**Micro steering servo for 1/24 model crawlers**

**Who and why**
- Owners of small radio-controlled crawlers need a steering servo, fitted at the factory and sold as a cheap spare.
- Volume: 200,000 a year.

**Performance**
- 1 kg cm (0.098 N m) at stall, even at 4.8 V.
- 60° in 0.13 s or less at 6 V, unloaded.
- 90° each way from centre, for pulses of 0.5 to 2.5 ms every 20 ms; centre is 1.5 ms.
- Supply is 4.8 to 6 V from the receiver; at most 0.5 A at stall.

**Fit**
- Chassis opening 23 x 12.5 mm, with a lead notch 6 mm wide and 3 mm deep at the output end.
- Two 2 mm screws, 27.8 mm apart. Output axis on the centreline, 8.6 mm from the nearer screw.
- At most 36 mm long overall, 15 mm above the mounting face and 17.5 mm below it.
- Standard horns: 4.8 mm spline, 21 teeth, 2 mm screw.
- Three-way plug for 0.64 mm square pins at 2.54 mm; black ground, red supply, white signal. At least 140 mm of free lead.
- At most 12 g with lead.

**Use**
- Wheels jam against rocks daily: 5,000 stalls at 6 V in its life. A jam held for a minute must not burn it out.
- A 10 N tug on the lead must not reach the electrical joints.
- Dust and coarse grit; air from heated rooms to damp garages.

**Cost**
- At most $1.80 at the works, tooling included; the spare sells for about $8.

**Our shop**
- A hobby-electronics maker with toolroom, plastics, press, turning and gear-cutting work, circuit assembly and a test bench. Regular suppliers cover castings, sintered parts, motors, sensors, bearings, fasteners and wire.

# The design

**What the jammed wheel asks for**

The rating is 98 N mm at 4.8 V, but the structure must survive a stall at 6 V. A brushed motor of 8 x 10 x 12 mm fits the opening. At 6 V it runs at 19,000 rpm and stalls at 1.0 N mm and 0.36 A, inside the current limit. At 4.8 V its stall torque falls to 0.8 N mm.

I take 60% for the gears and 98% for lead and bridge. The rating then needs a ratio of at least 98 / (0.8 x 0.6 x 0.98) = 208. The speed target is 77 rpm at the output, which allows at most 19,000 / 77 = 247. I choose 211, near the torque end, because the speed target still has room there. A stall at full drive on 6 V then gives 1.0 x 211 x 0.6 x 0.98 = 124 N mm, and that is the load case for teeth, axles and case.

**Fitting 211 to 1 into a 12.5 mm opening**

The body is 22.8 x 12.2 mm, and 1 mm walls leave 10.2 mm of inside width. Three meshes would save a gear, but each would need about 6 to 1. With a nine-tooth pinion and 6 mm centres, the last wheel's pitch circle is 12 x 54 / 63 = 10.3 mm, which is too wide before it has teeth. Closer centres make the teeth finer. So there are four meshes: 9:47, 11:49, 11:32 and 9:28.

Laid out in a row, their centres add up to 23.6 mm, longer than the body. I fold the train onto two axles 6 mm apart. Gears 1 and 3 run on an idler pin. Gear 2 runs on the position sensor's shaft, under the output gear. The motor stands 5.6 mm beyond the pin.

The faces widen as the torque grows: 0.8, 1.2, 2.0 and 4.2 mm. The last wheel rises into a round turret, and gear 3's long pinion into a lobe beside it. This uses the height above the mounting face only where gears need it.

**Teeth that are light and cheap**

Steel gears would take the stalls easily. The plastic set weighs about 0.8 g and the same shapes in steel about 4.5 g, which would take a 9 g servo to 12.7 g, over the limit. Cut metal gears also work against $1.80. So all five gears are injection moulded, each wheel in one piece with its pinion or shaft.

The motor pinion and gear 1 are nylon, which fills their thin pinions. Gears 2, 3 and the output are acetal, for the heavier meshes. Nylon grows in damp air, so the first mesh is cut for centres of 5.56 mm and runs at 5.6 mm.

The last mesh carries 124 / 4.54 = 27 N at its pitch radius. I estimate 55 to 75 MPa in the tooth roots, still to be tested, where acetal yields at about 65. Module 0.32 and the 4.2 mm face are what the turret has room for.

**Holding the axles**

Ball bearings cost too much, so every bearing is plain. The 4.8 mm output shaft runs in a 4.9 mm bore in the turret. The last tooth presses with 27 / cos 22° = 29 N and an 8 mm horn with 124 / 8 = 15.5 N, so at most about 45 N comes there. Over 4.8 x 0.8 mm that is 12 MPa, and only at stall.

The idler pin is hardened stainless steel, 1.0 x 13 mm, pressed 2.3 mm into a thicker part of the deck. About 30 N acts on it some 7.5 mm above the deck. Held only there, it would see 30 x 7.5 / 0.098 = 2,300 MPa and bend. A socket in the lobe catches its upper end and brings this down to 30 x 7.5 x 2.5 / 10 = 56 N mm, about 570 MPa. The socket then takes 30 x 7.5 / 10 = 22.5 N on 0.6 mm of its length: 38 MPa, where ABS yields at about 40. It needs a metal bush before release.

A push on the horn goes through gear 2 into a boss on the deck. The sensor shaft stops 0.4 mm short of the bore's end in the output gear, so only the friction of their fit can pass a push to the sensor.

**A case in three parts**

A deep cup with a lid would need a separate plate between motor and gears. Instead, an open middle case carries a 1 mm deck, with gears above and motor, sensor and board below. Two covers close it. All three are ABS mouldings, which suit 200,000 a year and the cost aim.

The ears belong to the top cover, as does the turret bearing, so that bearing's load reaches the chassis without crossing a seam. Four 1.0 x 20 mm screws pass through the two lower parts and bite 2.4 mm into the top cover. The two screw holes beside the motor open toward it, because only a skin would fit between them.

**Knowing where the wheels point**

A 5 kilohm potentiometer sits on the output gear's own axis, below the deck. Driven through gears of its own, it would add their play to the reading. A flat on its shaft keys it to the output, and two crush ribs remove the play. Four more ribs hold its body in the middle case, and two props on the bottom cover press it against the deck.

The controller commands 90° each way. A lug on the output gear meets moulded stops at 95°.

**Board, wires and lead**

The FR4 board is 10.5 x 9.8 x 0.8 mm and lies under the sensor. A dedicated servo chip would take less room. A programmed controller with a separate bridge and a 3.3 V regulator can store centre and ends on the test bench, and can cut the drive to a third after a second's stall. That cut is the protection in a held jam.

It comes too late for the teeth, whose roots may see 75 MPa in a stall at full drive on 6 V. So the controller must also measure the supply, through two more resistors, and read the speed from the sensor. Below a fifth of its free speed the motor should get no more than it would from 4.8 V. Above that, full drive on 6 V gives at most 0.8 x 1.0 = 0.8 N mm, which is no more than a stall on 4.8 V. Neither the resistors nor this limit is in the model yet.

Two wires go to the motor and three to the sensor. The three-core lead leaves through a soft collar that the lower seam squeezes from 2.0 to 1.7 mm. Motor, potentiometer, pin, screws, wire and plug are bought.

**Putting it together**

1. Press the idler pin into the deck, then push in the potentiometer and the motor with its pinion.
2. Load the plug, thread the collar onto the lead, solder the wires, and push the board onto two pegs.
3. Seat the collar, fit the bottom cover and stand the case on it.
4. Drop on gears 1, 2 and 3, greased. Centre the sensor and push on the output gear.
5. Lower the top cover, drive the screws from below, and calibrate through the plug.

For service, the same four screws free both covers.

**Check against the brief**

- Torque: to be tested. The sum gives 0.099 N m at 4.8 V, only 1% over, and rests on the assumed 60%.
- Speed: to be tested. The sum gives 0.11 s for 60° at the motor's free speed, before friction and start-up.
- Travel: met, with stops at 95° each way. Pulses: to be tested, as the controller's stored centre and ends set their scale.
- Stall current: met, 0.36 A for the motor even at full drive, and some 10 mA for the board, against 0.5 A.
- Opening, screws and axis: met. The body is 22.8 x 12.2 mm in 23 x 12.5; the screws are 27.8 mm apart, the axis 8.6 mm from the nearer; the collar, 4.9 mm wide, stands out 1.1 mm into the lead notch of 6 x 3.
- Overall size: met, 32.4 mm long (limit 36), 13.6 mm above the mounting face (15) and 15.6 mm below (17.5).
- Horn and plug: met, with the specified spline and pitch.
- Free lead: met, about 160 mm for the 140 asked.
- Mass: met by estimate, about 9 g of the 12 allowed.
- 5,000 stalls: to be tested, and the main risk. At full drive on 6 V the last mesh may reach yield, and gear 1's damp nylon comes close to it or past it. There is no clutch, so knocks have no reserve: the last mesh needs stronger teeth, or the buyer a steering link that gives. The controller's limit at low speed, once added, would hold a steady stall to 0.8 x 124 = 99 N mm and the last mesh's roots to 44 to 60 MPa, but soften no knock. What this costs in start-up time, and whether the last mesh and gear 1 then outlast stalls and knocks, has to be tested, and release waits for that.
- One-minute jam: to be tested for motor heat.
- 10 N tug: to be tested; it rests on the collar's grip.
- Dust and grit: to be tested. Stepped lips hold back coarse dirt along much of the seams, but nothing seals against water.
- Damp air: to be tested. With all bearing play taken up, I estimate a contact ratio of only 1.09 in the first mesh in room air. Dry heated air shrinks the nylon and lowers it; damp swells the teeth into 0.02 mm of backlash. The mesh has to be worked out for both.
- Cost: not costed. Moulded gears, plain bearings, a brushed motor and four screws serve it. Parts, assembly and tooling have to be summed against $1.80 before tools are ordered.

Two details need care. The sensor's middle wire passes 0.15 mm under the turning end of its shaft and must be fixed clear of it, and the bridge's pin order must be checked against its data sheet before boards are ordered.

design.py (build123d, millimetres) builds the pieces and their assembly, and ends with product, the parts list, where each made piece names the folder of its shop programs. Its other words: bodies: what moves as one, the first standing still; joins: how the copies of a body hold; joints: a tree, each at 0 in the pose drawn; stops: copies that meet at the end of a range; couples: gears, screws, belts and cables; cables: drawn only; order: each copy with the way it comes from, and how far; show: about six seconds of the product at work; part_of: the larger machine; yearly: how many are made in a year; spec: the ratings, loads, sizes and flows of such a product; drives: what moves each axis; tools: tool points with their payload. Part 1 of 2:

FILE: design.py
"""Micro steering servo, 9 g class, 1 kg cm: a brushed motor, four spur meshes and a potentiometer in a three-part case."""
from collections import namedtuple
from math import acos, atan2, cos, degrees, hypot, isclose, pi, prod, radians, sin, sqrt, tan

from build123d import *


# The servo's own frame: x along the case, z along the output shaft, z = 0 at the ears' undersides.

# Case
LENGTH, WIDTH, CORNER_R, TOP_CORNER_R = 22.8, 12.2, 0.8, 0.4
TOP_H, MIDDLE_H, BOTTOM_H = 6.6, 10.4, 5.2
EDGE_R, BLEND_R, SEAM_BREAK = 0.3, 0.15, 0.1
DRAFT = 0.5
WALL, ROOF, TURRET_ROOF, FLOOR = 1.0, 1.2, 1.0, 1.0
INNER_R = 0.2
LEAD_IN, SHORT_LEAD, LEAD_TAPER = 0.3, 0.2, 30  # chamfers
LIP_PLAY, SLIP_PLAY, CLEAR = 0.05, 0.1, 0.2
DECK_UNDER, DECK_TOP = -2.0, -1.0  # the deck is sunk below the upper seam, which gives the gears their height
SEAT_Z, SEAT_LEAD, SEAT_TAPER = -4.4, 0.6, 7  # mouth of the motor's and the sensor's seats
CRUSH, CRUSH_ANGLE, NIP = 0.1, 115, 0.05  # crush ribs reach so far into what they grip, and crush tips into what they hold down
SPIGOT_W, SPIGOT_H = 0.6, 0.3  # lip of the upper seam
TONGUE_W, TONGUE_H, TONGUE_SIDE, TONGUE_END = 0.4, 0.4, 17.0, 6.0  # lip of the lower seam
RELIEF, RELIEF_R, RELIEF_H = 2.5, 1.0, 0.5
PANEL_X0, PANEL_X1, PANEL_W, PANEL_H = 4.1, 10.6, 10.4, 0.15
# Ears: the 9 g class's mounting, two 2 mm screws 27.8 apart
EAR_SPAN, EAR_T, EAR_PITCH, EAR_HOLE, EAR_SLOT = 32.4, 2.0, 27.8, 2.1, 1.1
# Turret
TURRET_D, LOBE_D, TURRET_H, TURRET_EDGE_R = 11.7, 6.0, 4.1, 0.6
TURRET_ROOM_D, LOBE_ROOM_D, LOBE_CEILING = 9.8, 4.1, 9.0
TURRET_TOP = TOP_H + TURRET_H
CEILING, TURRET_CEILING = TOP_H - ROOF, TURRET_TOP - TURRET_ROOF

# Axes
OUTPUT_X, IDLER_CENTRES = -5.3, 6.0
MOTOR_CENTRES = 5.6
IDLER_X = OUTPUT_X + IDLER_CENTRES
MOTOR_X = IDLER_X + MOTOR_CENTRES
COMMAND, TRAVEL = 90, 95  # each way from centre: the widest pulse, and the stops

SCREW_X, SCREW_Y, POST_R, POST_BLEND = 10.0, 4.7, 1.4, 0.3
SCREW_D, SCREW_L, SCREW_PITCH, SCREW_HEAD_D, SCREW_HEAD_H = 1.0, 20, 0.35, 1.9, 0.5
SCREW_CLEAR, SCREW_PILOT, SCREW_ENTRY, SCREW_HOLE_H = 1.1, 0.8, 2.2, 5.5
SCREWS = [(sx * SCREW_X, sy * SCREW_Y) for sx in (-1, 1) for sy in (-1, 1)]
SCREW_SEAT_Z = -MIDDLE_H - BOTTOM_H + RELIEF_H

# Gear train, 211 to 1. The shift is the pinion's, in modules; the wheel takes the shift that closes the mesh at its centres.
# In room air, contact ratios are 1.34, 1.37, 1.39 and 1.32; with the play of both gears' bearings taken up, 1.09, 1.13, 1.21 and 1.12.
# The rims of gears 1 to 3 are 0.9 to 1.0 tooth depth thick, with 35 MPa at most in the bore. Acetal yields at 65, and gear 1's moist nylon at 45 to 50.
Mesh = namedtuple("Mesh", "module pinion wheel centres face shift pinion_d wheel_d")
SWELL = 0.04  # the first mesh is nylon, and is cut for centres so much closer than its axles: it grows into them in room air
MESHES = [Mesh(0.2, 9, 47, MOTOR_CENTRES - SWELL, 0.8, 0.5, 2.36, 9.52), Mesh(0.2, 11, 49, IDLER_CENTRES, 1.2, 0.45, 2.76, 10.0),
          Mesh(0.28, 11, 32, IDLER_CENTRES, 2.0, 0.3, 3.8, 9.25), Mesh(0.32, 9, 28, IDLER_CENTRES, 4.2, 0.45, 3.75, 9.5)]
PRESSURE_ANGLE = 20
BACKLASH, TIP_ROOM = 0.1, 0.25  # in modules
RUN_PLAY = 0.05  # on the diameter of each gear's bore and of the axles' guides; these core pins hold 0.02
END_PLAY, TOP_PLAY = 0.05, 0.1  # under each gear, and over each of the two stacks
DECK_GAP, WHEEL_GAP = 0.25, 0.45  # the pinions space the wheels; end play and tilt leave 0.1 of that gap
GEAR_1_Z = DECK_TOP + DECK_GAP
GEAR_2_Z = GEAR_1_Z + MESHES[0].face + WHEEL_GAP
GEAR_3_Z = GEAR_2_Z + MESHES[1].face + WHEEL_GAP
OUTPUT_Z = GEAR_3_Z + MESHES[2].face + WHEEL_GAP
PINION_Z, PINION_H, PINION_HUB_D, PINION_HUB_H = -1.5, 1.8, 2.7, 0.5
SEAT_PRESS, KEY_PRESS, PIN_PRESS = 0.06, 0.02, 0.01  # interference
HUB_D, RIM_W, WEB = 5.0, 0.7, 0.9
GATE_X, GATE_DIMPLE_D, GATE_DIMPLE_H = 2.3, 1.2, 0.25  # the gate's scar lies below the wheel's face
BORE_LEAD = 0.1
PIN_D, PIN_L, PIN_Z, SOCKET_PLAY = 1.0, 13, -3.1, 0.02  # hardened idler pin
PIN_BOSS_D, SENSOR_BOSS_D, SENSOR_BOSS_FLAT = 2.3, 3.5, 0.4

# Output shaft: the 9 g class's horn spline, 4.8 mm with 21 teeth, and a pilot for the 2 mm horn screw
SHAFT_D, SHAFT_PROUD, SHAFT_CHAMFER, HORN_PILOT = 4.8, 2.9, 0.2, 1.6
SPLINE_TEETH, SPLINE_TIP_D, SPLINE_ROOT_D, HORN_PILOT_H = 21, 4.78, 4.45, 4.6
JOURNAL_PLAY, SHOULDER_D = 0.1, 5.6
LUG_ANGLE, LUG_H, STOP_ANGLE = 40, 0.7, 20
OUTPUT_CORE_D, OUTPUT_HUB_D, OUTPUT_CORE_H = 6.0, 3.4, 2.6
SHAFT_TOP = TURRET_TOP + SHAFT_PROUD

# Motor: flat-sided can, 8 x 10 x 12, with a flat on its shaft
VOLTS, MOTOR_RPM, MOTOR_STALL_MNM, MOTOR_STALL_A = 6, 19000, 1.0, 0.36
MOTOR_D, MOTOR_FLATS, MOTOR_L, MOTOR_CAP_H, MOTOR_SHEET = 10.0, 8.0, 12.0, 1.5, 0.4
MOTOR_BOSS_D, MOTOR_BOSS_H, MOTOR_SHAFT_D, MOTOR_SHAFT_L = 4.0, 0.4, 1.0, 2.5
MOTOR_SHAFT_FLAT, MOTOR_REAR_D, MOTOR_REAR_H, MOTOR_TAG_Y = 0.35, 3.0, 0.4, 3.4
ARMATURE_D, ARMATURE_L, AIR_GAP, MAGNET_ARC = 6.6, 7.0, 0.15, 100
MOTOR_END_Z = DECK_UNDER - MOTOR_L
TAG_W, TAG_T, MOTOR_TAG_L, POT_TAG_L = 1.0, 0.2, 0.5, 1.0  # solder tags
UNIT_PLAY = 0.05  # inside the bought units

# Potentiometer
POT_D, POT_FLAT, POT_H, POT_BASE, POT_WALL = 9.6, 4.3, 3.2, 1.2, 0.6
POT_SHAFT_D, POT_SHAFT_FLAT, POT_KEY_Z, POT_SHAFT_TOP, WIPER_D = 1.4, 0.4, 5.4, 7.9, 6.4
KEY_ROOM = 0.4  # in the output gear, over the shaft's end and over the shoulder of its flat
POT_TAG_X, POT_TAG_PITCH = 3.3, 1.7
POT_BASE_Z = DECK_UNDER - POT_H
PROP_W, PROP_Y, PROP_TIP = 1.2, 4.55, 0.4  # the bottom cover's two props under its base

# Lead and collar
CORE_D, WIRE_D = 1.0, 0.5
COLLAR_W, COLLAR_H, COLLAR_PROUD = 4.9, 2.0, 1.1
COLLAR_NECK, COLLAR_FLANGE, COLLAR_PINCH = 4.1, 0.8, 0.3  # the seam squeezes collar and ribbon by 15%
COLLAR_SEAT, NOTCH_FLARE = 0.5, 10  # it sits so deep in the middle case; the flanks of both notches open out
SLACK_X, SLACK_R = -7.0, 1.75  # loop of the potentiometer's wires
LEAD_Z = COLLAR_SEAT - MIDDLE_H - (COLLAR_H - COLLAR_PINCH) / 2

# Board: its parts face the bottom cover, and the lead lies on its back
BOARD_L, BOARD_W, BOARD_T, BOARD_X = 10.5, 9.8, 0.8, -3.15
BOARD_Z = LEAD_Z - CORE_D / 2
BOARD_LEDGE, RIB_T, REST_X = 0.5, 0.9, -8.0
PEG_X, PEG_Y, PEG_W, PEG_HOLE = -0.3, 3.8, 0.8, 1.0  # square pegs, whose corners crush in round holes
PEGS = [(PEG_X, side * PEG_Y) for side in (-1, 1)]
LEAD_PAD_X, LEAD_PAD_PITCH, WIRE_HOLE_X = -3.7, 1.4, 4.3  # from the board's middle

# Plug: JR-type servo plug, three sockets at 2.54 mm for 0.64 mm square pins
PLUG_PITCH, PLUG_PIN = 2.54, 0.64
PLUG_L, PLUG_W, PLUG_T, PLUG_KEY = 14.2, 7.7, 2.5, 0.4
PLUG_BACK_L, PLUG_BACK_W, PLUG_BACK_T = 4.8, 8.1, 2.9
PLUG_GRIP_L, PLUG_GRIP_H, PLUG_RIB_W, PLUG_PIP_D = 2.5, 0.3, 0.8, 0.8
LATCH_X, LATCH_L = 5.6, 5.2
PLUG_CELL, PLUG_NOSE = 1.8, 0.8
CONTACT_W, CONTACT_BOX_L, CONTACT_L, CONTACT_SHEET, CRIMP_L = 1.7, 5.0, 11.4, 0.2, 2.3

SERVO = Pos(0, 0, WIDTH / 2) * Rot(90, 0, 0)
PLUG_X, PLUG_Y, PLUG_HEADING, PLUG_TILT = -17.1, -16.4, 170, 35
PLUG_Z = (PLUG_BACK_W * sin(radians(PLUG_TILT)) + PLUG_BACK_T * cos(radians(PLUG_TILT))) / 2
PLUG = Pos(PLUG_X, PLUG_Y, PLUG_Z) * Rot(0, 0, PLUG_HEADING) * Rot(PLUG_TILT, 0, 0)
# The middle core's way: x, y, z, and how far the ribbon leans to its left
LEAD_WAY = [(-16.5, 12.4, 6.1, -15), (-20.3, 16.5, 6, -10), (-21, 22.5, 5.6, 0), (-17, 28.5, 5.3, 15), (-5, 33.7, 4.5, 25), (11, 31.3, 3.7, 25), (26, 21.5, 3.1, 20),
            (33.7, 4, 3, 10), (32.3, -12, 3, -5), (21.5, -20.6, 3.1, -20), (5, -21.4, 3.1, -20), (-4, -19.2, 3.2, -5), (-10, -17.8, 3.4, 25)]

UP = (Align.CENTER, Align.CENTER, Align.MIN)
DOWN = (Align.CENTER, Align.CENTER, Align.MAX)


def level(z):
    return Plane.XY.offset(z)


def polar(r, angle):
    return r * cos(angle), r * sin(angle)


def case_outline(corner_r=CORNER_R):
    with BuildSketch() as outline:
        RectangleRounded(LENGTH, WIDTH, corner_r)
    return outline.sketch


def room_outline(inset=0.0):
    """The room inside the walls, with a screw post in each corner."""
    x, y = SCREW_X - POST_R - inset, SCREW_Y - POST_R - inset
    on_post = lambda corner: isclose(abs(corner.X), x) and isclose(abs(corner.Y), y)
    with BuildSketch() as outline:
        Rectangle(LENGTH - 2 * (WALL + inset), 2 * y)
        Rectangle(2 * x, WIDTH - 2 * (WALL + inset))
        fillet([v for v in outline.vertices() if not on_post(v)], POST_BLEND)
        fillet([v for v in outline.vertices() if on_post(v)], POST_R - CLEAR + min(inset, 0))
    return outline.sketch


def room(start, depth, edge_r=0.0, inset=0.0, angle=DRAFT):
    """That room from the height start on, narrowing as it goes; a negative depth goes down. edge_r rounds its far edge."""
    with BuildPart() as space:
        extrude(level(start) * room_outline(inset), depth)
        draft(space.faces().filter_by(Axis.Z, reverse=True), level(start), angle if depth > 0 else -angle)
        if edge_r:
            fillet(space.edges().group_by(Axis.Z)[-1 if depth > 0 else 0], edge_r)
    return space.part


def motor_outline(grow=0.0):
    with BuildSketch() as outline:
        Circle(MOTOR_D / 2 + grow)
        Rectangle(MOTOR_FLATS + 2 * grow, 2 * MOTOR_D, mode=Mode.INTERSECT)
    return outline.sketch


def d_outline(diameter, flat):
    """A circle with one flat, toward +x."""
    with BuildSketch() as outline:
        Circle(diameter / 2)
        with Locations((flat, 0)):
            Rectangle(diameter, diameter, align=(Align.MIN, Align.CENTER), mode=Mode.SUBTRACT)
    return outline.sketch


def sector(inner, outer, start, end):
    with BuildSketch() as outline:
        with BuildLine():
            far = CenterArc((0, 0), outer, start, end - start)
            near = CenterArc((0, 0), inner, start, end - start)
            Line(near @ 0, far @ 0)
            Line(near @ 1, far @ 1)
        make_face()
    return outline.sketch


def ring_pocket(inner_d, outer_d, depth):
    """Cores out a wheel between hub and rim: open at z = 0, with a rounded floor below it."""
    with BuildPart() as pocket:
        Cylinder(outer_d / 2, depth, align=DOWN)
        Cylinder(inner_d / 2, depth, align=DOWN, mode=Mode.SUBTRACT)
        fillet(pocket.edges().group_by(Axis.Z)[0], min(LEAD_IN, 0.8 * depth))
    return pocket.part


def collar_notch(depth):
    """Cuts the end wall from z = 0 to depth, up or down; it is as wide as the collar's neck at its floor."""
    floor = COLLAR_NECK / 2
    mouth = floor + abs(depth) * tan(radians(NOTCH_FLARE))
    with BuildPart() as notch:
        with BuildSketch(Plane.YZ.offset(-LENGTH / 2)):
            Polygon((-mouth, 0), (mouth, 0), (floor, depth), (-floor, depth), align=None)
        extrude(amount=WALL + CLEAR, both=True)
    return notch.part


def involute(angle):
    return tan(angle) - angle


def radii(mesh, wheel):
    """Root and tip radius of a mesh's wheel or pinion."""
    own, mate = (mesh.wheel_d, mesh.pinion_d) if wheel else (mesh.pinion_d, mesh.wheel_d)
    return mesh.centres - mate / 2 - TIP_ROOM * mesh.module, own / 2


def toothing(mesh, wheel, toward):
    """Involute teeth with fully rounded roots. A pinion points a tooth, and a wheel a gap, at its mate, which lies at the angle toward."""
    teeth, mate_teeth = (mesh.wheel, mesh.pinion) if wheel else (mesh.pinion, mesh.wheel)
    root, tip = radii(mesh, wheel)
    pressure = radians(PRESSURE_ANGLE)
    base, mate_base = (mesh.module * z / 2 * cos(pressure) for z in (teeth, mate_teeth))
    working = acos((base + mate_base) / mesh.centres)
    both_shifts = (involute(working) - involute(pressure)) * (teeth + mate_teeth) / 2 / tan(pressure)
    thickness = pi / 2 + 2 * (both_shifts - mesh.shift if wheel else mesh.shift) * tan(pressure) - BACKLASH / 2
    half = lambda r: thickness / teeth + involute(pressure) - involute(acos(min(base / r, 1)))
    foot = hypot(base, max(mesh.centres * sin(working) - sqrt(radii(mesh, not wheel)[1] ** 2 - mate_base ** 2), 0))  # the mate's tip touches no lower
    lean = acos(base / foot)
    flank = [foot + (tip - foot) * f for f in (0, 0.15, 0.4, 0.7, 1)]
    step = 2 * pi / teeth
    with BuildSketch() as outline:
        with BuildLine():
            for k in range(teeth):
                middle = radians(toward) + (k + 0.5 * wheel) * step
                for side in (-1, 1):
                    Spline([polar(r, middle + side * half(r)) for r in flank])
                ThreePointArc(*[polar(tip, middle + side * half(tip)) for side in (-1, 0, 1)])
                start, end = middle + half(foot), middle + step - half(foot)
                Spline(polar(foot, start), polar(root, middle + step / 2), polar(foot, end), tangents=(polar(-1, start - lean), polar(1, end + lean)))
        make_face()
    return outline.sketch


def turret_outline(grow=0.0):
    """The turret and the lobe over the idler pin, with a blend where they meet."""
    with BuildSketch() as outline:
        with Locations((OUTPUT_X, 0)):
            Circle(TURRET_D / 2 + grow)
        with Locations((IDLER_X, 0)):
            Circle(LOBE_D / 2 + grow)
        fillet([v for v in outline.vertices() if abs(v.Y) > WALL], EDGE_R - grow)
    return outline.sketch


def make_top_cover():
    with BuildPart() as cover:
        extrude(case_outline(TOP_CORNER_R), TOP_H, taper=DRAFT)
        fillet(cover.edges().group_by(Axis.Z)[-1], EDGE_R)
        with BuildPart():  # ears
            with BuildSketch():
                RectangleRounded(EAR_SPAN, WIDTH, TOP_CORNER_R)
            ears = extrude(amount=EAR_T, taper=DRAFT)
            fillet(ears.edges().group_by(Axis.Z)[-1], EDGE_R)
        root = LENGTH / 2 - (EAR_T + EDGE_R) * tan(radians(DRAFT)) + EDGE_R
        with BuildSketch(Plane.XZ):  # blends at their roots
            with Locations((0, EAR_T)):
                Rectangle(2 * root, EDGE_R, align=(Align.CENTER, Align.MIN))
            with Locations(*[(side * root, EAR_T + EDGE_R) for side in (-1, 1)]):
                Circle(EDGE_R, mode=Mode.SUBTRACT)
        extrude(amount=WIDTH / 2 - TOP_CORNER_R, both=True)
        with BuildSketch():
            with GridLocations(EAR_PITCH, 0, 2, 1):
                Circle(EAR_HOLE / 2)
            with GridLocations(EAR_SPAN, 0, 2, 1):
                Rectangle(EAR_SPAN - EAR_PITCH, EAR_SLOT)
        extrude(amount=EAR_T, mode=Mode.SUBTRACT)
        with BuildPart() as turret:  # with a round edge, and a blend at its foot
            extrude(level(TOP_H) * turret_outline(), TURRET_H)
            draft(turret.faces().filter_by(Axis.Z, reverse=True), level(TOP_H), DRAFT)
            fillet(turret.edges().group_by(Axis.Z)[-1], TURRET_EDGE_R)
            extrude(level(TOP_H) * turret_outline(1.1 * BLEND_R), -EDGE_R)
            fillet(turret.faces().filter_by(Plane.XY).sort_by(Axis.Z)[1].inner_wires()[0].edges(), BLEND_R)
        with Locations(((PANEL_X0 + PANEL_X1) / 2, 0, TOP_H)):
            Box(PANEL_X1 - PANEL_X0, PANEL_W, PANEL_H, align=DOWN, mode=Mode.SUBTRACT)
        # Rooms for the gears
        add(room(0, CEILING, INNER_R), mode=Mode.SUBTRACT)
        with Locations((OUTPUT_X, 0)):
            Cylinder(MESHES[1].wheel_d / 2 + CLEAR, GEAR_3_Z, align=UP, mode=Mode.SUBTRACT)
        narrowing = (TURRET_CEILING - CEILING + INNER_R) * tan(radians(DRAFT))
        for x, diameter, top in ((OUTPUT_X, TURRET_ROOM_D, TURRET_CEILING), (IDLER_X, LOBE_ROOM_D, LOBE_CEILING)):
            with Locations((x, 0, top)):
                Cone(diameter / 2 + narrowing, diameter / 2, top - CEILING + INNER_R, align=DOWN, mode=Mode.SUBTRACT)
        # The two end stops and the boss of the pin's socket
        stop = 180 - TRAVEL - LUG_ANGLE / 2
        with BuildSketch(level(LOBE_CEILING)):
            with Locations((OUTPUT_X, 0)):
                for start in (stop - STOP_ANGLE, -stop):
                    add(sector(SHOULDER_D / 2 + CLEAR, TURRET_ROOM_D / 2 + CLEAR, start, start + STOP_ANGLE))
            with Locations((IDLER_X, 0)):
                Circle(PIN_BOSS_D / 2 + CLEAR)
        extrude(amount=TURRET_CEILING - LOBE_CEILING)
        with Locations((IDLER_X, 0, LOBE_CEILING)):
            Cylinder((PIN_D + SOCKET_PLAY) / 2, PIN_Z + PIN_L + TOP_PLAY - LOBE_CEILING, align=UP, mode=Mode.SUBTRACT)
            Cone(PIN_D / 2 + SHORT_LEAD, PIN_D / 2, SHORT_LEAD, align=UP, mode=Mode.SUBTRACT)
        with Locations((OUTPUT_X, 0, TURRET_CEILING)):  # the output's plain bearing
            Cylinder((SHAFT_D + JOURNAL_PLAY) / 2, TURRET_ROOF, align=UP, mode=Mode.SUBTRACT)
            Cone(SHAFT_D / 2 + SHORT_LEAD, SHAFT_D / 2, SHORT_LEAD, align=UP, mode=Mode.SUBTRACT)
        with Locations(*SCREWS):
            Cylinder(SCREW_PILOT / 2, SCREW_HOLE_H, align=UP, mode=Mode.SUBTRACT)
            Cylinder(SCREW_CLEAR / 2, SCREW_ENTRY, align=UP, mode=Mode.SUBTRACT)
        with Locations(*[(x, y, SCREW_ENTRY) for x, y in SCREWS]):
            Cone(SCREW_CLEAR / 2, SCREW_PILOT / 2, LEAD_IN, align=UP, mode=Mode.SUBTRACT)
    return cover.part


def tongue_outline(grow=0.0):
    """The lip of the lower seam: along both sides, with a gap at each prop, and along the motor's end."""
    with BuildSketch() as outline:
        with GridLocations(0, WIDTH - 2 * WALL + TONGUE_W, 1, 2):
            Rectangle(TONGUE_SIDE + 2 * grow, TONGUE_W + 2 * grow)
        with Locations((LENGTH / 2 - WALL + TONGUE_W / 2, 0)):
            Rectangle(TONGUE_W + 2 * grow, TONGUE_END + 2 * grow)
        with Locations((OUTPUT_X, 0)):
            Rectangle(PROP_W + 2 * (CLEAR - grow), WIDTH, mode=Mode.SUBTRACT)
    return outline.sketch


def board_ribs(out, to_posts=False):
    """Four ribs that reach over the board's long edges, and by out beyond its sides; to_posts runs the first two on into the screw posts."""
    places = [REST_X, PEG_X, REST_X - RIB_T / 2] if to_posts else [REST_X, PEG_X]
    with BuildSketch() as outline:
        with Locations(*[(x, side * (BOARD_W - BOARD_LEDGE + out) / 2) for x in places for side in (-1, 1)]):
            Rectangle(RIB_T, BOARD_LEDGE + out)
    return outline.sketch


def prop_outline(grow=0.0):
    """One prop: round toward the case's middle, and flat where it slides along the wall at +y."""
    with BuildSketch() as outline:
        with Locations((0, PROP_Y + WALL / 2)):
            SlotCenterToCenter(WALL, PROP_W + 2 * grow, rotation=90)
        Rectangle(WIDTH, WIDTH - 2 * (WALL + LIP_PLAY - grow), mode=Mode.INTERSECT)
    return outline.sketch


def screw_windows():
    """Opens the two screw holes beside the motor toward it, where only a skin would part them from its way."""
    with BuildSketch() as outline:
        with Locations(*[Location((x, y), degrees(atan2(y, x - MOTOR_X))) for x, y in SCREWS if x > 0]):
            Rectangle(POST_R, SCREW_D, align=(Align.MAX, Align.CENTER))
    return outline.sketch


def make_middle_case():
    mouth = level(-MIDDLE_H)
    slope = tan(radians(DRAFT))
    seat_grow = SEAT_LEAD * tan(radians(SEAT_TAPER)) - SEAT_PRESS / 2
    with BuildPart() as case:
        extrude(mouth * case_outline(), MIDDLE_H, taper=DRAFT)
        chamfer(case.edges().group_by(Axis.Z)[0], SEAM_BREAK)
        # Everything from here on is inside
        add(room(-MIDDLE_H, MIDDLE_H + SEAT_Z), mode=Mode.SUBTRACT)
        # Lip of the upper seam and the well inside it; both give way to gear 1
        add(room(0, SPIGOT_H, inset=LIP_PLAY, angle=SEAT_TAPER))
        add(room(SPIGOT_H, DECK_TOP - SPIGOT_H, INNER_R, LIP_PLAY + SPIGOT_W), mode=Mode.SUBTRACT)
        with Locations((IDLER_X, 0)):
            Cylinder(MESHES[0].wheel_d / 2 + SWELL + CLEAR, -DECK_TOP, align=DOWN, mode=Mode.SUBTRACT)
            Box(MESHES[0].wheel_d / 2 + SWELL, WIDTH, SPIGOT_H, align=UP, mode=Mode.SUBTRACT)
        # Two pockets core out the deck between the seats
        left, right = OUTPUT_X + POT_FLAT + WALL, MOTOR_X - MOTOR_FLATS / 2 - WALL
        inner, outer = PIN_D / 2 + WALL, PEG_Y - RIB_T / 2 - CLEAR
        with BuildSketch(level(SEAT_Z)):
            with Locations(*[((left + right) / 2, side * (inner + outer) / 2) for side in (-1, 1)]):
                Rectangle(right - left, outer - inner)
        extrude(amount=DECK_UNDER - SEAT_Z, taper=DRAFT, mode=Mode.SUBTRACT)
        # Motor: push-fit seat, its lead-in, and its way past the screw posts
        motor_axis = Pos(MOTOR_X, 0)
        extrude(level(SEAT_Z) * motor_axis * motor_outline(-SEAT_PRESS / 2), DECK_UNDER - SEAT_Z, mode=Mode.SUBTRACT)
        way = ((-MIDDLE_H, seat_grow + (MIDDLE_H + SEAT_Z) * slope), (SEAT_Z, seat_grow), (SEAT_Z + SEAT_LEAD, -SEAT_PRESS / 2))
        loft([level(z) * motor_axis * motor_outline(grow) for z, grow in way], ruled=True, mode=Mode.SUBTRACT)
        with Locations((MOTOR_X, 0, DECK_UNDER)):
            Cylinder((MOTOR_BOSS_D + RUN_PLAY) / 2, DECK_TOP - DECK_UNDER, align=UP, mode=Mode.SUBTRACT)
            Cone(MOTOR_BOSS_D / 2 + BORE_LEAD, MOTOR_BOSS_D / 2, BORE_LEAD, align=UP, mode=Mode.SUBTRACT)
        # Potentiometer: four crush ribs grip it, two of them on its flat, which clocks it
        pot_mouth = level(SEAT_Z) * Pos(OUTPUT_X, 0)
        pot_way = d_outline(POT_D + 2 * SHORT_LEAD, POT_FLAT + SHORT_LEAD)
        with BuildSketch(pot_mouth):
            add(d_outline(POT_D + 2 * SLIP_PLAY, POT_FLAT + SLIP_PLAY))
            for side in (-1, 1):
                with Locations((POT_FLAT + SLIP_PLAY, side * POT_D / 6), polar(POT_D / 2 + SLIP_PLAY, side * radians(CRUSH_ANGLE))):
                    Circle(SLIP_PLAY + CRUSH, mode=Mode.SUBTRACT)
        extrude(amount=DECK_UNDER - SEAT_Z, mode=Mode.SUBTRACT)
        extrude(pot_mouth * pot_way, SEAT_LEAD, taper=LEAD_TAPER, mode=Mode.SUBTRACT)
        # Thrust bosses of gears 1 and 2; gear 2's also takes a push on the output, and is cut back where gear 1 runs
        with Locations((IDLER_X, 0, DECK_TOP)):
            Cylinder(PIN_BOSS_D / 2, GEAR_1_Z - END_PLAY - DECK_TOP, align=UP)
        extrude(level(DECK_TOP) * Pos(OUTPUT_X, 0) * d_outline(SENSOR_BOSS_D, SENSOR_BOSS_FLAT), GEAR_2_Z - END_PLAY - DECK_TOP)
        with Locations((OUTPUT_X, 0, DECK_UNDER)):
            Cylinder((POT_SHAFT_D + RUN_PLAY) / 2, GEAR_2_Z - DECK_UNDER, align=UP, mode=Mode.SUBTRACT)
            Cone(POT_SHAFT_D / 2 + LEAD_IN, POT_SHAFT_D / 2, LEAD_IN, align=UP, mode=Mode.SUBTRACT)
        with Locations((IDLER_X, 0, GEAR_1_Z - END_PLAY)):
            Cylinder((PIN_D - PIN_PRESS) / 2, GEAR_1_Z - END_PLAY - PIN_Z, align=DOWN, mode=Mode.SUBTRACT)
            Cone(PIN_D / 2 - PIN_PRESS, PIN_D / 2 + SHORT_LEAD, LEAD_IN, align=DOWN, mode=Mode.SUBTRACT)
        # Lip of the lower seam, and the collar's seat
        extrude(mouth * tongue_outline(), -TONGUE_H, taper=SEAT_TAPER / 2)
        with Locations(mouth):
            add(collar_notch(COLLAR_SEAT), mode=Mode.SUBTRACT)
        # The board lies on four ribs, and is pushed onto the pegs of two of them
        extrude(mouth * board_ribs(TONGUE_W, True), MIDDLE_H + SEAT_Z, taper=-DRAFT)
        extrude(mouth * board_ribs(TONGUE_W), -TONGUE_H, taper=DRAFT)
        extrude(mouth * board_ribs(0), BOARD_Z + MIDDLE_H, taper=DRAFT)
        with BuildSketch(level(BOARD_Z)):
            with Locations(*PEGS):
                Rectangle(RIB_T, BOARD_W - 2 * PEG_Y - BOARD_LEDGE)
        extrude(amount=SEAT_Z - BOARD_Z, taper=-DRAFT)
        with BuildSketch(level(BOARD_Z - BOARD_T)) as pegs:
            with Locations(*PEGS):
                Rectangle(PEG_W, PEG_W)
        extrude(amount=BOARD_T)
        extrude(pegs.sketch, -LEAD_IN, taper=LEAD_TAPER)
        extrude(pot_mouth * pot_way, BOARD_Z - SEAT_Z, taper=-DRAFT, mode=Mode.SUBTRACT)  # the potentiometer's way past the ribs
        with Locations(*[Location((x, y, -MIDDLE_H / 2), (turn, 0, 0)) for x, y in SCREWS for turn in (0, 180)]):  # drafted from both ends
            Cone(SCREW_CLEAR / 2, SCREW_CLEAR / 2 + slope * MIDDLE_H / 2, MIDDLE_H / 2, align=UP, mode=Mode.SUBTRACT)
        extrude(mouth * screw_windows(), MIDDLE_H / 2, taper=DRAFT, mode=Mode.SUBTRACT)
    return case.part


def make_bottom_cover():
    """Its rim is at z = 0."""
    floor = FLOOR - BOTTOM_H
    ledge = BOARD_Z + MIDDLE_H - BOARD_T - CLEAR
    shoulder = POT_BASE_Z + MIDDLE_H + NIP - PROP_TIP
    with BuildPart() as cover:
        extrude(case_outline(), BOTTOM_H, dir=(0, 0, -1), taper=DRAFT)
        fillet(cover.edges().group_by(Axis.Z)[0], EDGE_R)
        with BuildSketch(level(-BOTTOM_H)):
            with GridLocations(LENGTH, WIDTH, 2, 2):
                RectangleRounded(2 * RELIEF, 2 * RELIEF, RELIEF_R)
        extrude(amount=RELIEF_H, mode=Mode.SUBTRACT)
        # Everything from here on is inside
        add(room(0, floor, INNER_R), mode=Mode.SUBTRACT)
        extrude(Pos(MOTOR_X, 0) * motor_outline(SLIP_PLAY), MOTOR_END_Z + MIDDLE_H - LEAD_IN, mode=Mode.SUBTRACT)
        extrude(Pos(MOTOR_X, 0) * motor_outline(SLIP_PLAY + BORE_LEAD), -LEAD_IN, taper=LEAD_TAPER, mode=Mode.SUBTRACT)
        extrude(tongue_outline(LIP_PLAY), -TONGUE_H - SLIP_PLAY, mode=Mode.SUBTRACT)
        add(collar_notch(COLLAR_SEAT + COLLAR_PINCH - COLLAR_H), mode=Mode.SUBTRACT)
        # Four ledges clamp the board against the middle case's ribs; their ridges crush, so that the seam always shuts
        extrude(level(floor) * board_ribs(TONGUE_W, True), ledge - floor, taper=DRAFT)
        with BuildSketch(Plane.XZ.offset(-BOARD_W / 2)):
            with Locations((REST_X, ledge), (PEG_X, ledge)):
                Trapezoid(RIB_T - LEAD_IN, CLEAR + NIP, 45, align=(Align.CENTER, Align.MIN))
        mirror(extrude(amount=BOARD_LEDGE - SLIP_PLAY), about=Plane.XZ)
        # Two props pass the board's notches and hold the potentiometer against the deck; their tapered tips lead the cover in, and crush
        with BuildPart(mode=Mode.PRIVATE) as prop:
            extrude(Pos(OUTPUT_X, 0) * prop_outline(), shoulder, taper=DRAFT)
            extrude(prop.faces().sort_by(Axis.Z)[-1], PROP_TIP, taper=LEAD_TAPER)
            extrude(Pos(OUTPUT_X, 0) * prop_outline(), floor, taper=-DRAFT)
            with Locations((OUTPUT_X, WIDTH / 2 - WALL, 0)):
                Box(PROP_W, LEAD_IN, -floor, align=DOWN)
        add([prop.part, prop.part.mirror(Plane.XZ)])
        # A ring close under the motor's end cap keeps the motor in its seat
        with BuildSketch(level(floor)):
            with Locations((MOTOR_X, 0)):
                Circle(MOTOR_REAR_D / 2 + CLEAR + WALL)
                Circle(MOTOR_REAR_D / 2 + CLEAR, mode=Mode.SUBTRACT)
        extrude(amount=MOTOR_END_Z + MIDDLE_H - SLIP_PLAY - floor)
        with Locations(*SCREWS):
            Cylinder(SCREW_CLEAR / 2, BOTTOM_H, align=DOWN, mode=Mode.SUBTRACT)
        extrude(screw_windows(), MOTOR_END_Z + MIDDLE_H, taper=DRAFT, mode=Mode.SUBTRACT)
    return cover.part


def make_lead_collar():
    """x = 0 is the case's end face; its flanges straddle the wall, and the two notches pinch its neck."""
    inside = WALL + SLIP_PLAY
    with BuildPart() as collar:
        with Locations((-COLLAR_PROUD, 0, 0)):
            Box(COLLAR_PROUD + inside + COLLAR_FLANGE, COLLAR_W, COLLAR_H, align=(Align.MIN, Align.CENTER, Align.CENTER))
        fillet(collar.edges().group_by(Axis.X)[0], BLEND_R)
        with Locations(*[(inside / 2, side * COLLAR_W / 2, 0) for side in (-1, 1)]):
            Box(inside, COLLAR_W - COLLAR_NECK, COLLAR_H, mode=Mode.SUBTRACT)
        chamfer([edge for edge in collar.edges().filter_by(Axis.Y) if isclose(edge.center().X, inside)], LEAD_IN)  # lead-in for the walls
        with BuildSketch(Plane.YZ):
            SlotOverall(3 * CORE_D, CORE_D)
        extrude(amount=COLLAR_W, both=True, mode=Mode.SUBTRACT)
    return collar.part


def make_motor_pinion():
    """The shaft's flat drives it. It stands on the flat's shoulder, and its hub lies under gear 1, so it can't walk off."""
    bore = MOTOR_SHAFT_D - KEY_PRESS
    with BuildPart() as pinion:
        Cylinder(PINION_HUB_D / 2, PINION_HUB_H, align=UP)
        extrude(toothing(MESHES[0], False, 180), PINION_H)
        extrude(d_outline(bore, MOTOR_SHAFT_FLAT - KEY_PRESS / 2), PINION_H, mode=Mode.SUBTRACT)
        Cone(bore / 2 + BORE_LEAD, MOTOR_SHAFT_FLAT - KEY_PRESS, LEAD_IN, align=UP, mode=Mode.SUBTRACT)
    return pinion.part


def compound_gear(stage, height, axle, wheel_toward, pinion_toward):
    """The wheel of one mesh under the pinion of the next, free on its axle; the pinion's end carries the gear above."""
    face = MESHES[stage].face
    bore = axle + RUN_PLAY
    with BuildPart() as gear:
        extrude(toothing(MESHES[stage], True, wheel_toward), face)
        if face > WEB + LEAD_IN:
            with Locations((0, 0, face)):
                add(ring_pocket(HUB_D, 2 * (radii(MESHES[stage], True)[0] - RIM_W), face - WEB), mode=Mode.SUBTRACT)
        extrude(level(face) * toothing(MESHES[stage + 1], False, pinion_toward), height - face)
        Cylinder(bore / 2, height, align=UP, mode=Mode.SUBTRACT)
        Cone(bore / 2 + SHORT_LEAD, bore / 2, SHORT_LEAD, align=UP, mode=Mode.SUBTRACT)
        with Locations((GATE_X, 0)):
            Cone(GATE_DIMPLE_D / 2, GATE_DIMPLE_D / 2 - GATE_DIMPLE_H, GATE_DIMPLE_H, align=UP, mode=Mode.SUBTRACT)
    return gear.part


def make_gear_1():
    return compound_gear(0, GEAR_3_Z - END_PLAY - GEAR_1_Z, PIN_D, 0, 180)


def make_gear_2():
    return compound_gear(1, OUTPUT_Z - END_PLAY - GEAR_2_Z, POT_SHAFT_D, 0, 0)


def make_gear_3():
    return compound_gear(2, LOBE_CEILING - TOP_PLAY - GEAR_3_Z, PIN_D, 180, 180)


def make_output_gear():
    face = MESHES[3].face
    shoulder, spline, top = TURRET_CEILING - TOP_PLAY - OUTPUT_Z, TURRET_TOP + TOP_PLAY - OUTPUT_Z, SHAFT_TOP - OUTPUT_Z
    key = POT_KEY_Z + KEY_ROOM - OUTPUT_Z
    step = 2 * pi / SPLINE_TEETH
    flank_r = (SPLINE_TIP_D + SPLINE_ROOT_D) / 4
    with BuildPart() as gear:
        with BuildSketch(level(spline)):
            with BuildLine():
                for k in range(SPLINE_TEETH):
                    for middle, diameter in ((k * step, SPLINE_TIP_D), ((k + 0.5) * step, SPLINE_ROOT_D)):
                        ThreePointArc(polar(flank_r, middle - step / 4), polar(diameter / 2, middle), polar(flank_r, middle + step / 4))
            make_face()
        extrude(amount=top - spline)
        with Locations((0, 0, top)):  # lead-in for the horn
            Cone(SHAFT_D / 2 + top - SHAFT_CHAMFER / 2, SHAFT_D / 2 - SHAFT_CHAMFER / 2, top, align=DOWN, mode=Mode.INTERSECT)
        Cylinder(SHAFT_D / 2, spline, align=UP)
        # Wheel, thrust shoulder and stop lug
        extrude(toothing(MESHES[3], True, 0), face)
        Cylinder(SHOULDER_D / 2, shoulder, align=UP)
        extrude(level(face) * sector(SHAFT_D / 2, radii(MESHES[3], True)[1], 180 - LUG_ANGLE / 2, 180 + LUG_ANGLE / 2), LUG_H)
        add(ring_pocket(OUTPUT_HUB_D, OUTPUT_CORE_D, OUTPUT_CORE_H), rotation=(180, 0, 0), mode=Mode.SUBTRACT)
        # Keyed bore for the sensor shaft: two crush ribs on its flat leave the sensor no play
        # The shaft meets no floor or shoulder in it, so a push on the output goes through gear 2 into the deck.
        with BuildSketch(level(key)):
            add(d_outline(POT_SHAFT_D - PIN_PRESS, POT_SHAFT_FLAT + CRUSH / 2))
            with Locations(*[(POT_SHAFT_FLAT + CRUSH / 2, side * POT_SHAFT_D / 4) for side in (-1, 1)]):
                Circle(1.5 * CRUSH, mode=Mode.SUBTRACT)
        extrude(amount=POT_SHAFT_TOP - POT_KEY_Z, mode=Mode.SUBTRACT)
        Cylinder((POT_SHAFT_D - PIN_PRESS) / 2, key, align=UP, mode=Mode.SUBTRACT)
        Cone(POT_SHAFT_D / 2 + SHORT_LEAD, POT_SHAFT_D / 2 - PIN_PRESS, SHORT_LEAD, align=UP, mode=Mode.SUBTRACT)
        extrude(level(key) * d_outline(POT_SHAFT_D - KEY_PRESS, POT_SHAFT_FLAT + BORE_LEAD), 2 * SHORT_LEAD, taper=LEAD_TAPER, mode=Mode.SUBTRACT)
        with Locations((0, 0, top)):
            Cylinder(HORN_PILOT / 2, HORN_PILOT_H, align=DOWN, mode=Mode.SUBTRACT)
            Cone(HORN_PILOT / 2, HORN_PILOT / 2 + LEAD_IN, LEAD_IN, align=DOWN, mode=Mode.SUBTRACT)
    return gear.part


def make_control_board():
    """The bare board, with holes for the five inner wires and the two pegs, and a notch for each prop."""
    with BuildPart() as board:
        with BuildSketch():
            Rectangle(BOARD_L, BOARD_W)
            with Locations(*[(WIRE_HOLE_X, y) for y in (-MOTOR_TAG_Y, -POT_TAG_PITCH, 0, POT_TAG_PITCH, MOTOR_TAG_Y)]):
                Circle(WIRE_D / 2, mode=Mode.SUBTRACT)
            with Locations(*[(x - BOARD_X, y) for x, y in PEGS]):
                Circle(PEG_HOLE / 2, mode=Mode.SUBTRACT)
            with Locations(*[Location((OUTPUT_X - BOARD_X, 0), turn) for turn in (0, 180)]):
                add(prop_outline(CLEAR), mode=Mode.SUBTRACT)
        extrude(amount=BOARD_T)
    return board.part


def make_idler_pin():
    with BuildPart() as pin:
        Cylinder(PIN_D / 2, PIN_L, align=UP)
        chamfer(pin.edges().filter_by(GeomType.CIRCLE), PIN_D / 10)
    return pin.part


def make_case_screw():
    with BuildPart() as screw:
        Cylinder(SCREW_HEAD_D / 2, SCREW_HEAD_H, align=UP)
        fillet(screw.edges().group_by(Axis.Z)[-1], 0.7 * SCREW_HEAD_H)
        Cylinder(SCREW_D / 2, SCREW_L, align=DOWN)
        chamfer(screw.edges().group_by(Axis.Z)[0], SCREW_D / 5)
        with BuildSketch(level(SCREW_HEAD_H)):  # cross recess, PH00
            for turn in (0, 90):
                Rectangle(SCREW_D, SCREW_D / 4, rotation=turn)
        extrude(amount=-0.8 * SCREW_HEAD_H, mode=Mode.SUBTRACT)
    return screw.part


def make_motor_can():
    """Steel can with its bearing boss and two magnet arcs; the front face is at z = 0."""
    length = MOTOR_L - MOTOR_CAP_H
    with BuildPart() as can:
        extrude(motor_outline(), -length)
        fillet(can.edges().group_by(Axis.Z)[-1], LEAD_IN)
        Cylinder(MOTOR_BOSS_D / 2, MOTOR_BOSS_H, align=UP)
        chamfer(can.edges().group_by(Axis.Z)[-1], BORE_LEAD)
        extrude(level(-MOTOR_SHEET) * motor_outline(-MOTOR_SHEET), -length, mode=Mode.SUBTRACT)
        with BuildSketch(level(-MOTOR_SHEET)):
            for middle in (90, 270):
                add(sector(ARMATURE_D / 2 + AIR_GAP, MOTOR_D / 2 - MOTOR_SHEET / 2, middle - MAGNET_ARC / 2, middle + MAGNET_ARC / 2))
        extrude(amount=-ARMATURE_L - MOTOR_SHEET)
        Cylinder((MOTOR_SHAFT_D + UNIT_PLAY) / 2, 2 * MOTOR_L, mode=Mode.SUBTRACT)
    return can.part


def make_motor_end_cap():
    """Its outer face is at z = 0."""
    with BuildPart() as cap:
        extrude(motor_outline(), MOTOR_CAP_H)
        Cylinder(MOTOR_REAR_D / 2, MOTOR_REAR_H, align=DOWN)
        Cylinder((MOTOR_SHAFT_D + UNIT_PLAY) / 2, MOTOR_CAP_H, align=UP, mode=Mode.SUBTRACT)
        with GridLocations(0, 2 * MOTOR_TAG_Y, 1, 2):
            Box(TAG_T, TAG_W, 2 * MOTOR_TAG_L, mode=Mode.SUBTRACT)
    return cap.part


def make_motor_rotor():
    """Shaft, three-pole armature and commutator; z = 0 is the can's front face."""
    front, key = -2 * MOTOR_SHEET, PINION_Z - DECK_UNDER
    with BuildPart() as rotor:
        with Locations((0, 0, key)):
            Cylinder(MOTOR_SHAFT_D / 2, key + MOTOR_L - UNIT_PLAY, align=DOWN)
        extrude(level(key) * d_outline(MOTOR_SHAFT_D, MOTOR_SHAFT_FLAT), MOTOR_SHAFT_L - key)
        with BuildSketch(level(front)):
            Circle(ARMATURE_D / 2)
            with PolarLocations(ARMATURE_D / 2, 3):
                Rectangle(ARMATURE_D / 2, MOTOR_SHAFT_D, mode=Mode.SUBTRACT)
        extrude(amount=-ARMATURE_L)
        with Locations((0, 0, -MOTOR_SHEET - UNIT_PLAY)):
            Cylinder(MOTOR_SHAFT_D, MOTOR_L - MOTOR_CAP_H - MOTOR_SHEET - 2 * UNIT_PLAY, align=DOWN)
    return rotor.part


def solder_tags(count, pitch, length):
    """A row of tags; each stands out by length below z = 0, and as far into its unit."""
    with BuildPart() as tags:
        with GridLocations(0, pitch, 1, count):
            Box(TAG_T, TAG_W, 2 * length)
        fillet(tags.edges().filter_by(Axis.X).group_by(Axis.Z)[0], LEAD_IN)
    return tags.part


def make_motor_tags():
    return solder_tags(2, 2 * MOTOR_TAG_Y, MOTOR_TAG_L)


def make_pot_tags():
    return solder_tags(3, POT_TAG_PITCH, POT_TAG_L)


def make_pot_body():
    """A cup with the carbon track on its floor; the rim is at z = 0."""
    with BuildPart() as body:
        extrude(d_outline(POT_D, POT_FLAT), -POT_H)
        Cylinder(POT_FLAT - POT_WALL, POT_H - POT_BASE, align=DOWN, mode=Mode.SUBTRACT)
        Cylinder((POT_SHAFT_D + UNIT_PLAY) / 2, POT_H, align=DOWN, mode=Mode.SUBTRACT)
        with Locations(*[(POT_TAG_X, k * POT_TAG_PITCH, -POT_H) for k in (-1, 0, 1)]):
            Box(TAG_T, TAG_W, 2 * POT_TAG_L, mode=Mode.SUBTRACT)
    return body.part


def make_pot_shaft():
    """Brass shaft with its wiper, riveted under the cup; z = 0 is the cup's rim."""
    top, key = POT_SHAFT_TOP - DECK_UNDER, POT_SHAFT_TOP - POT_KEY_Z
    with BuildPart() as shaft:
        with Locations((0, 0, top - key)):
            Cylinder(POT_SHAFT_D / 2, top - key + POT_H + UNIT_PLAY, align=DOWN)
        extrude(level(top - key) * d_outline(POT_SHAFT_D, POT_SHAFT_FLAT), key)
        chamfer(shaft.edges().group_by(Axis.Z)[-1], BORE_LEAD)
        with Locations((0, 0, POT_BASE - POT_H + UNIT_PLAY)):
            Cylinder(POT_SHAFT_D, POT_WALL, align=UP)
        with Locations((0, 0, POT_BASE - POT_H + POT_WALL)):
            Cylinder(WIPER_D / 2, TAG_T, align=UP)
        with Locations((0, 0, -POT_H - UNIT_PLAY)):
            Cylinder(POT_SHAFT_D, LEAD_IN, align=DOWN)
    return shaft.part


def make_plug_housing():
    """The lead enters at x = 0, and the nose points to +x."""
    along = (Align.MIN, Align.CENTER, Align.CENTER)
    ways = [k * PLUG_PITCH for k in (-1, 0, 1)]
    under = -PLUG_BACK_T / 2
    with BuildPart() as housing:
        with Locations((0, 0, under)):
            Box(PLUG_L, PLUG_W, PLUG_T / 2 - under, align=(Align.MIN, Align.CENTER, Align.MIN))
        chamfer(housing.edges().filter_by(Axis.X).group_by(Axis.Z)[-1], PLUG_KEY)
        chamfer(housing.edges().group_by(Axis.X)[-1], SHORT_LEAD)
        Box(PLUG_BACK_L, PLUG_BACK_W, PLUG_BACK_T, align=along)
        with Locations((PLUG_BACK_L, 0, 0)):  # pip at the step
            Cylinder(PLUG_PIP_D / 2, PLUG_BACK_T / 2, align=UP)
        with Locations((0, 0, PLUG_BACK_T / 2)):  # two grip recesses, with a rib between them
            with GridLocations(0, PLUG_W / 2, 1, 2):
                Box(PLUG_GRIP_L, PLUG_W / 2 - PLUG_RIB_W, 2 * PLUG_GRIP_H, align=along, mode=Mode.SUBTRACT)
        with Locations((LATCH_X, 0, under)):  # the underside is relieved over the latches
            Box(LATCH_L, PLUG_W, PLUG_BACK_T - PLUG_T, align=along, mode=Mode.SUBTRACT)
        with Locations(*[(0, y, 0) for y in ways]):
            Box(PLUG_L - PLUG_NOSE, PLUG_CELL, PLUG_CELL, align=along, mode=Mode.SUBTRACT)
            Box(PLUG_L, PLUG_PIN + LEAD_IN, PLUG_PIN + LEAD_IN, align=along, mode=Mode.SUBTRACT)
        # A latch finger under each contact, with a barb behind the contact's box
        barb = PLUG_L - PLUG_NOSE - CONTACT_BOX_L - UNIT_PLAY
        with BuildSketch(level(-PLUG_T / 2)):
            with Locations(*[(LATCH_X, y) for y in ways]):
                Rectangle(LATCH_L, PLUG_CELL, align=along[:2])
                Rectangle(barb - LATCH_X, PLUG_CELL - 2 * LEAD_IN, align=along[:2], mode=Mode.SUBTRACT)
        extrude(amount=PLUG_T / 2, mode=Mode.SUBTRACT)
        with Locations(*[(barb, y, -PLUG_CELL / 2) for y in ways]):
            Box(PLUG_NOSE, PLUG_CELL - 2 * LEAD_IN, LEAD_IN, align=(Align.MAX, Align.CENTER, Align.MIN))
    return housing.part


def make_socket_contact():
    """Its mouth is at x = 0, and the crimp barrel lies toward -x."""
    back = (Align.MAX, Align.CENTER, Align.CENTER)
    with BuildPart() as contact:
        Box(CONTACT_BOX_L, CONTACT_W, CONTACT_W, align=back)
        with BuildSketch(Plane.YZ.offset(-CONTACT_BOX_L)):
            Circle(CORE_D / 2 + CONTACT_SHEET / 4)
        extrude(amount=CONTACT_BOX_L - CONTACT_L)
        with BuildSketch(Plane.YZ.offset(-CONTACT_L)):
            Circle(CORE_D / 2 + CONTACT_SHEET)
        extrude(amount=CRIMP_L)
        with BuildSketch(Plane.YZ.offset(-CONTACT_L)):
            Circle(CORE_D / 2)
        extrude(amount=CRIMP_L - CONTACT_SHEET, mode=Mode.SUBTRACT)
        Box(CONTACT_BOX_L - CONTACT_SHEET, CONTACT_W - 2 * CONTACT_SHEET, PLUG_PIN, align=back, mode=Mode.SUBTRACT)
    return contact.part


def at(x, y, z, frame=SERVO):
    return [round(v, 3) for v in (frame * Pos(x, y, z)).position]


def heading(x, y, z, frame=SERVO):
    return [round(v, 3) for v in (frame * Pos(x, y, z)).position - frame.position]

def lead_core(k, finish):
    """One core of the ribbon, from its pad to its contact; k is 1 for ground, 0 for supply, -1 for the signal."""
    out = heading(-1, 0, 0)
    way = [["case", at(x, k * pitch, LEAD_Z), out] for x, pitch in
           ((BOARD_X + LEAD_PAD_X, LEAD_PAD_PITCH), (-LENGTH / 2 + WALL + COLLAR_FLANGE, CORE_D), (-LENGTH / 2 - COLLAR_PROUD, CORE_D))]
    middle = [Vector(at(-LENGTH / 2 - COLLAR_PROUD, 0, LEAD_Z)), *[Vector(row[:3]) for row in LEAD_WAY], PLUG.position]
    for before, here, after, row in zip(middle, middle[1:], middle[2:], LEAD_WAY):
        ahead = ((here - before).normalized() * (after - here).length + (after - here).normalized() * (here - before).length).normalized()
        across = Vector(0, 0, 1).rotate(Axis((0, 0, 0), ahead), -row[3])
        way.append(["case", [round(v, 3) for v in here + across * (k * CORE_D)], [round(v, 3) for v in ahead]])
    crimp = PLUG_L - PLUG_NOSE - CONTACT_L + CRIMP_L - CONTACT_SHEET
    way += [["case", at(x, k * PLUG_PITCH, 0, PLUG), heading(1, 0, 0, PLUG)] for x in (0, crimp)]
    return {"d": CORE_D, "finish": finish, "through": way}


def sensor_wire(k, finish):
    """From its tag's tip, clear of the shaft's rivet head, to its hole, in a loop that lets the board be lifted out for soldering."""
    y, start, hole = k * POT_TAG_PITCH, POT_BASE_Z - POT_TAG_L + WIRE_D / 2, BOARD_X + WIRE_HOLE_X
    back, down, ahead = heading(-1, 0, 0), heading(0, 0, -1), heading(1, 0, 0)
    way = [(OUTPUT_X + POT_TAG_X - TAG_T / 2, start, back), (SLACK_X, start, back), (SLACK_X - SLACK_R, start - SLACK_R, down),
           (SLACK_X, start - 2 * SLACK_R, ahead), (hole - SLACK_R, start - 2 * SLACK_R, ahead), (hole, BOARD_Z, down)]
    return {"d": WIRE_D, "finish": finish, "through": [["case", at(x, y, z), toward] for x, z, toward in way]}


def motor_wire(k, finish):
    """From its tag, under the end cap, to its hole; the tag lies open when the bottom cover is off."""
    start, hole = MOTOR_END_Z - WIRE_D / 2 - SLIP_PLAY / 2, BOARD_X + WIRE_HOLE_X
    back, up = heading(-1, 0, 0), heading(0, 0, 1)
    way = [(MOTOR_X - TAG_T / 2, start, back), (hole + SLACK_R, start, back), (hole, start + SLACK_R, up), (hole, BOARD_Z - BOARD_T, up)]
    return {"d": WIRE_D, "finish": finish, "through": [["case", at(x, k * MOTOR_TAG_Y, z), toward] for x, z, toward in way]}


if __name__ == "__main__":
    screw, contact = make_case_screw(), make_socket_contact()
    assembly = Compound(children=[
        SERVO * make_middle_case(),  # Middle case-1
        SERVO * make_top_cover(),  # Top cover-1
        SERVO * Pos(0, 0, -MIDDLE_H) * make_bottom_cover(),  # Bottom cover-1
        SERVO * Pos(-LENGTH / 2, 0, LEAD_Z) * make_lead_collar(),  # Lead collar-1
        *[SERVO * Pos(x, y, SCREW_SEAT_Z) * Rot(180, 0, 0) * screw for x, y in SCREWS],  # Case screw
        SERVO * Pos(IDLER_X, 0, PIN_Z) * make_idler_pin(),  # Idler pin-1
        SERVO * Pos(MOTOR_X, 0, DECK_UNDER) * make_motor_can(),  # Motor can-1
        SERVO * Pos(MOTOR_X, 0, MOTOR_END_Z) * make_motor_end_cap(),  # Motor end cap-1
        SERVO * Pos(MOTOR_X, 0, MOTOR_END_Z) * make_motor_tags(),  # Motor tags-1
        SERVO * Pos(MOTOR_X, 0, DECK_UNDER) * make_motor_rotor(),  # Motor rotor-1
        SERVO * Pos(MOTOR_X, 0, PINION_Z) * make_motor_pinion(),  # Motor pinion-1
        SERVO * Pos(IDLER_X, 0, GEAR_1_Z) * make_gear_1(),  # First gear-1
        SERVO * Pos(OUTPUT_X, 0, GEAR_2_Z) * make_gear_2(),  # Second gear-1
        SERVO * Pos(IDLER_X, 0, GEAR_3_Z) * make_gear_3(),  # Third gear-1
        SERVO * Pos(OUTPUT_X, 0, OUTPUT_Z) * make_output_gear(),  # Output gear-1
        SERVO * Pos(OUTPUT_X, 0, DECK_UNDER) * make_pot_body(),  # Potentiometer body-1
        SERVO * Pos(OUTPUT_X + POT_TAG_X, 0, POT_BASE_Z) * make_pot_tags(),  # Potentiometer tags-1
        SERVO * Pos(OUTPUT_X, 0, DECK_UNDER) * make_pot_shaft(),  # Potentiometer shaft-1
        SERVO * Pos(BOARD_X, 0, BOARD_Z) * Rot(180, 0, 0) * make_control_board(),  # Control board-1
        PLUG * make_plug_housing(),  # Plug housing-1
        *[PLUG * Pos(PLUG_L - PLUG_NOSE, k * PLUG_PITCH, 0) * contact for k in (-1, 0, 1)],  # Socket contact
    ])

MOTOR = f"micro brushed DC motor 8 x 10 x 12, {VOLTS} V, {MOTOR_RPM} rpm, stall {MOTOR_STALL_MNM} mN m at {MOTOR_STALL_A} A"
POT = "servo potentiometer 5k linear, 9.6 mm, 1.4 mm shaft with flat, 210 deg"
PLUG_SET = "3-pin servo plug, JR type, 2.54 mm pitch, with crimp sockets, 3 A"
MOTOR_PARTS = ["Motor can-1", "Motor end cap-1", "Motor tags-1", "Motor rotor-1"]
POT_PARTS = ["Potentiometer body-1", "Potentiometer tags-1", "Potentiometer shaft-1"]
SHAFT_WAY, BASE_WAY = heading(0, 0, 1), heading(0, 0, -1)
RATIOS = [mesh.wheel / mesh.pinion for mesh in MESHES]
EFFICIENCY, BRIDGE_SHARE = 0.6, 0.98  # of the gears; and what lead and bridge leave of the supply
STALL = MOTOR_STALL_MNM / 1000 * prod(RATIOS) * EFFICIENCY * BRIDGE_SHARE  # 0.124 N m at 6 V, and 0.1 at 4.8 V
RATING, HORN_R = 0.098, 10

product = {
    "name": "Micro steering servo, 1 kg cm",
    "yearly": 200000,
    "pieces": {
        "Top cover": {"folder": "top_cover", "material": "ABS", "finish": "black plastic"},
        "Middle case": {"folder": "middle_case", "material": "ABS", "finish": "black plastic"},
        "Bottom cover": {"folder": "bottom_cover", "material": "ABS", "finish": "black plastic"},
        "Lead collar": {"folder": "lead_collar", "material": "TPE", "finish": "black rubber"},
        "Motor pinion": {"folder": "motor_pinion", "material": "PA6", "finish": "white plastic"},
        "First gear": {"folder": "first_gear", "material": "PA6", "finish": "white plastic"},
        "Second gear": {"folder": "second_gear", "material": "acetal (POM)", "finish": "white plastic"},
        "Third gear": {"folder": "third_gear", "material": "acetal (POM)", "finish": "white plastic"},
        "Output gear": {"folder": "output_gear", "material": "acetal (POM)", "finish": "white plastic"},
        "Control board": {"folder": "control_board", "material": "FR4", "finish": "green plastic"},
        "Idler pin": {"bought": f"gear shaft {PIN_D} x {PIN_L}, hardened and ground", "material": "stainless steel 420", "finish": "steel", "grams": 0.08},
        "Case screw": {"bought": "micro tapping screw 1.0 x 20, pan head 1.9, cross recess PH00, nickel plated", "material": "steel", "finish": "nickel", "grams": 0.13,
                       "threads": [{"male": True, "d": SCREW_D, "pitch": -SCREW_PITCH, "from": [0, 0, 0], "to": [0, 0, -SCREW_L]}]},
        # Motor, potentiometer and plug are one bought unit each; magnets, windings, brushes and track count with the part that carries them
        "Motor can": {"bought": MOTOR, "material": "steel", "finish": "nickel", "grams": 1.7},
        "Motor end cap": {"bought": MOTOR, "material": "PA6", "finish": "black plastic", "grams": 0.15},
        "Motor tags": {"bought": MOTOR, "material": "phosphor bronze", "finish": "brass", "grams": 0.004},
        "Motor rotor": {"bought": MOTOR, "material": "steel", "finish": "steel", "grams": 1.15},
        "Potentiometer body": {"bought": POT, "material": "bakelite", "finish": "black plastic", "grams": 0.3},
        "Potentiometer tags": {"bought": POT, "material": "brass C260", "finish": "brass", "grams": 0.01},
        "Potentiometer shaft": {"bought": POT, "material": "brass C360", "finish": "brass", "grams": 0.25},
        "Plug housing": {"bought": PLUG_SET, "material": "PA6", "finish": "black plastic", "grams": 0.2},
        "Socket contact": {"bought": PLUG_SET, "material": "phosphor bronze", "finish": "brass", "grams": 0.07},
    },
    "bodies": {
        "case": ["Middle case-1"],
        "output": ["Output gear-1", "Potentiometer shaft-1"],
        "third gear": ["Third gear-1"],
        "second gear": ["Second gear-1"],
        "first gear": ["First gear-1"],
        "rotor": ["Motor rotor-1", "Motor pinion-1"],
    },
    "joins": [
        ["Idler pin-1", "Middle case-1", "press"],  # a light push fit; the blind holes at its two ends keep it
        ["Motor can-1", "Middle case-1", "press"],  # a light push fit; its flats take the torque, and the bottom cover's ring keeps it
        ["Potentiometer body-1", "Middle case-1", "press"],  # in crush ribs, against the deck; the bottom cover's props keep it
        ["Control board-1", "Middle case-1", "press"],  # on two pegs; the bottom cover's ledges clamp it
        ["Motor pinion-1", "Motor rotor-1", "press"],  # on the flat
        ["Output gear-1", "Potentiometer shaft-1", "press"],  # on the flat, in crush ribs; the turret and gear 2 keep it
    ],
    "joints": [
        # The range is that between the stops; the controller keeps 5 degrees short of each, more than the motor needs to brake.
        {"name": "steer", "type": "hinge", "on": "case", "moves": "output", "at": at(OUTPUT_X, 0, TURRET_CEILING), "axis": SHAFT_WAY, "range": [-TRAVEL, TRAVEL]},
        {"name": "third gear", "type": "hinge", "on": "case", "moves": "third gear", "at": at(IDLER_X, 0, (GEAR_3_Z + LOBE_CEILING) / 2), "axis": SHAFT_WAY},
        # Gear 2 runs on the potentiometer's shaft, which turns with the output; its angle counts from the case
        {"name": "second gear", "type": "hinge", "on": "case", "moves": "second gear", "at": at(OUTPUT_X, 0, (GEAR_2_Z + OUTPUT_Z) / 2), "axis": SHAFT_WAY},
        {"name": "first gear", "type": "hinge", "on": "case", "moves": "first gear", "at": at(IDLER_X, 0, (GEAR_1_Z + GEAR_3_Z) / 2), "axis": SHAFT_WAY},
        {"name": "rotor", "type": "hinge", "on": "case", "moves": "rotor", "at": at(MOTOR_X, 0, DECK_UNDER), "axis": SHAFT_WAY},
    ],
    "stops": [{"joint": "steer", "at": end, "between": ["Output gear-1", "Top cover-1"]} for end in (-TRAVEL, TRAVEL)],
    "couples": [
        {"follows": "third gear", "drive": "steer", "ratio": -RATIOS[3], "between": ["Third gear-1", "Output gear-1"]},
        {"follows": "second gear", "drive": "third gear", "ratio": -RATIOS[2], "between": ["Second gear-1", "Third gear-1"]},
        {"follows": "first gear", "drive": "second gear", "ratio": -RATIOS[1], "between": ["First gear-1", "Second gear-1"]},
        {"follows": "rotor", "drive": "first gear", "ratio": -RATIOS[0], "between": ["Motor pinion-1", "First gear-1"]},
    ],
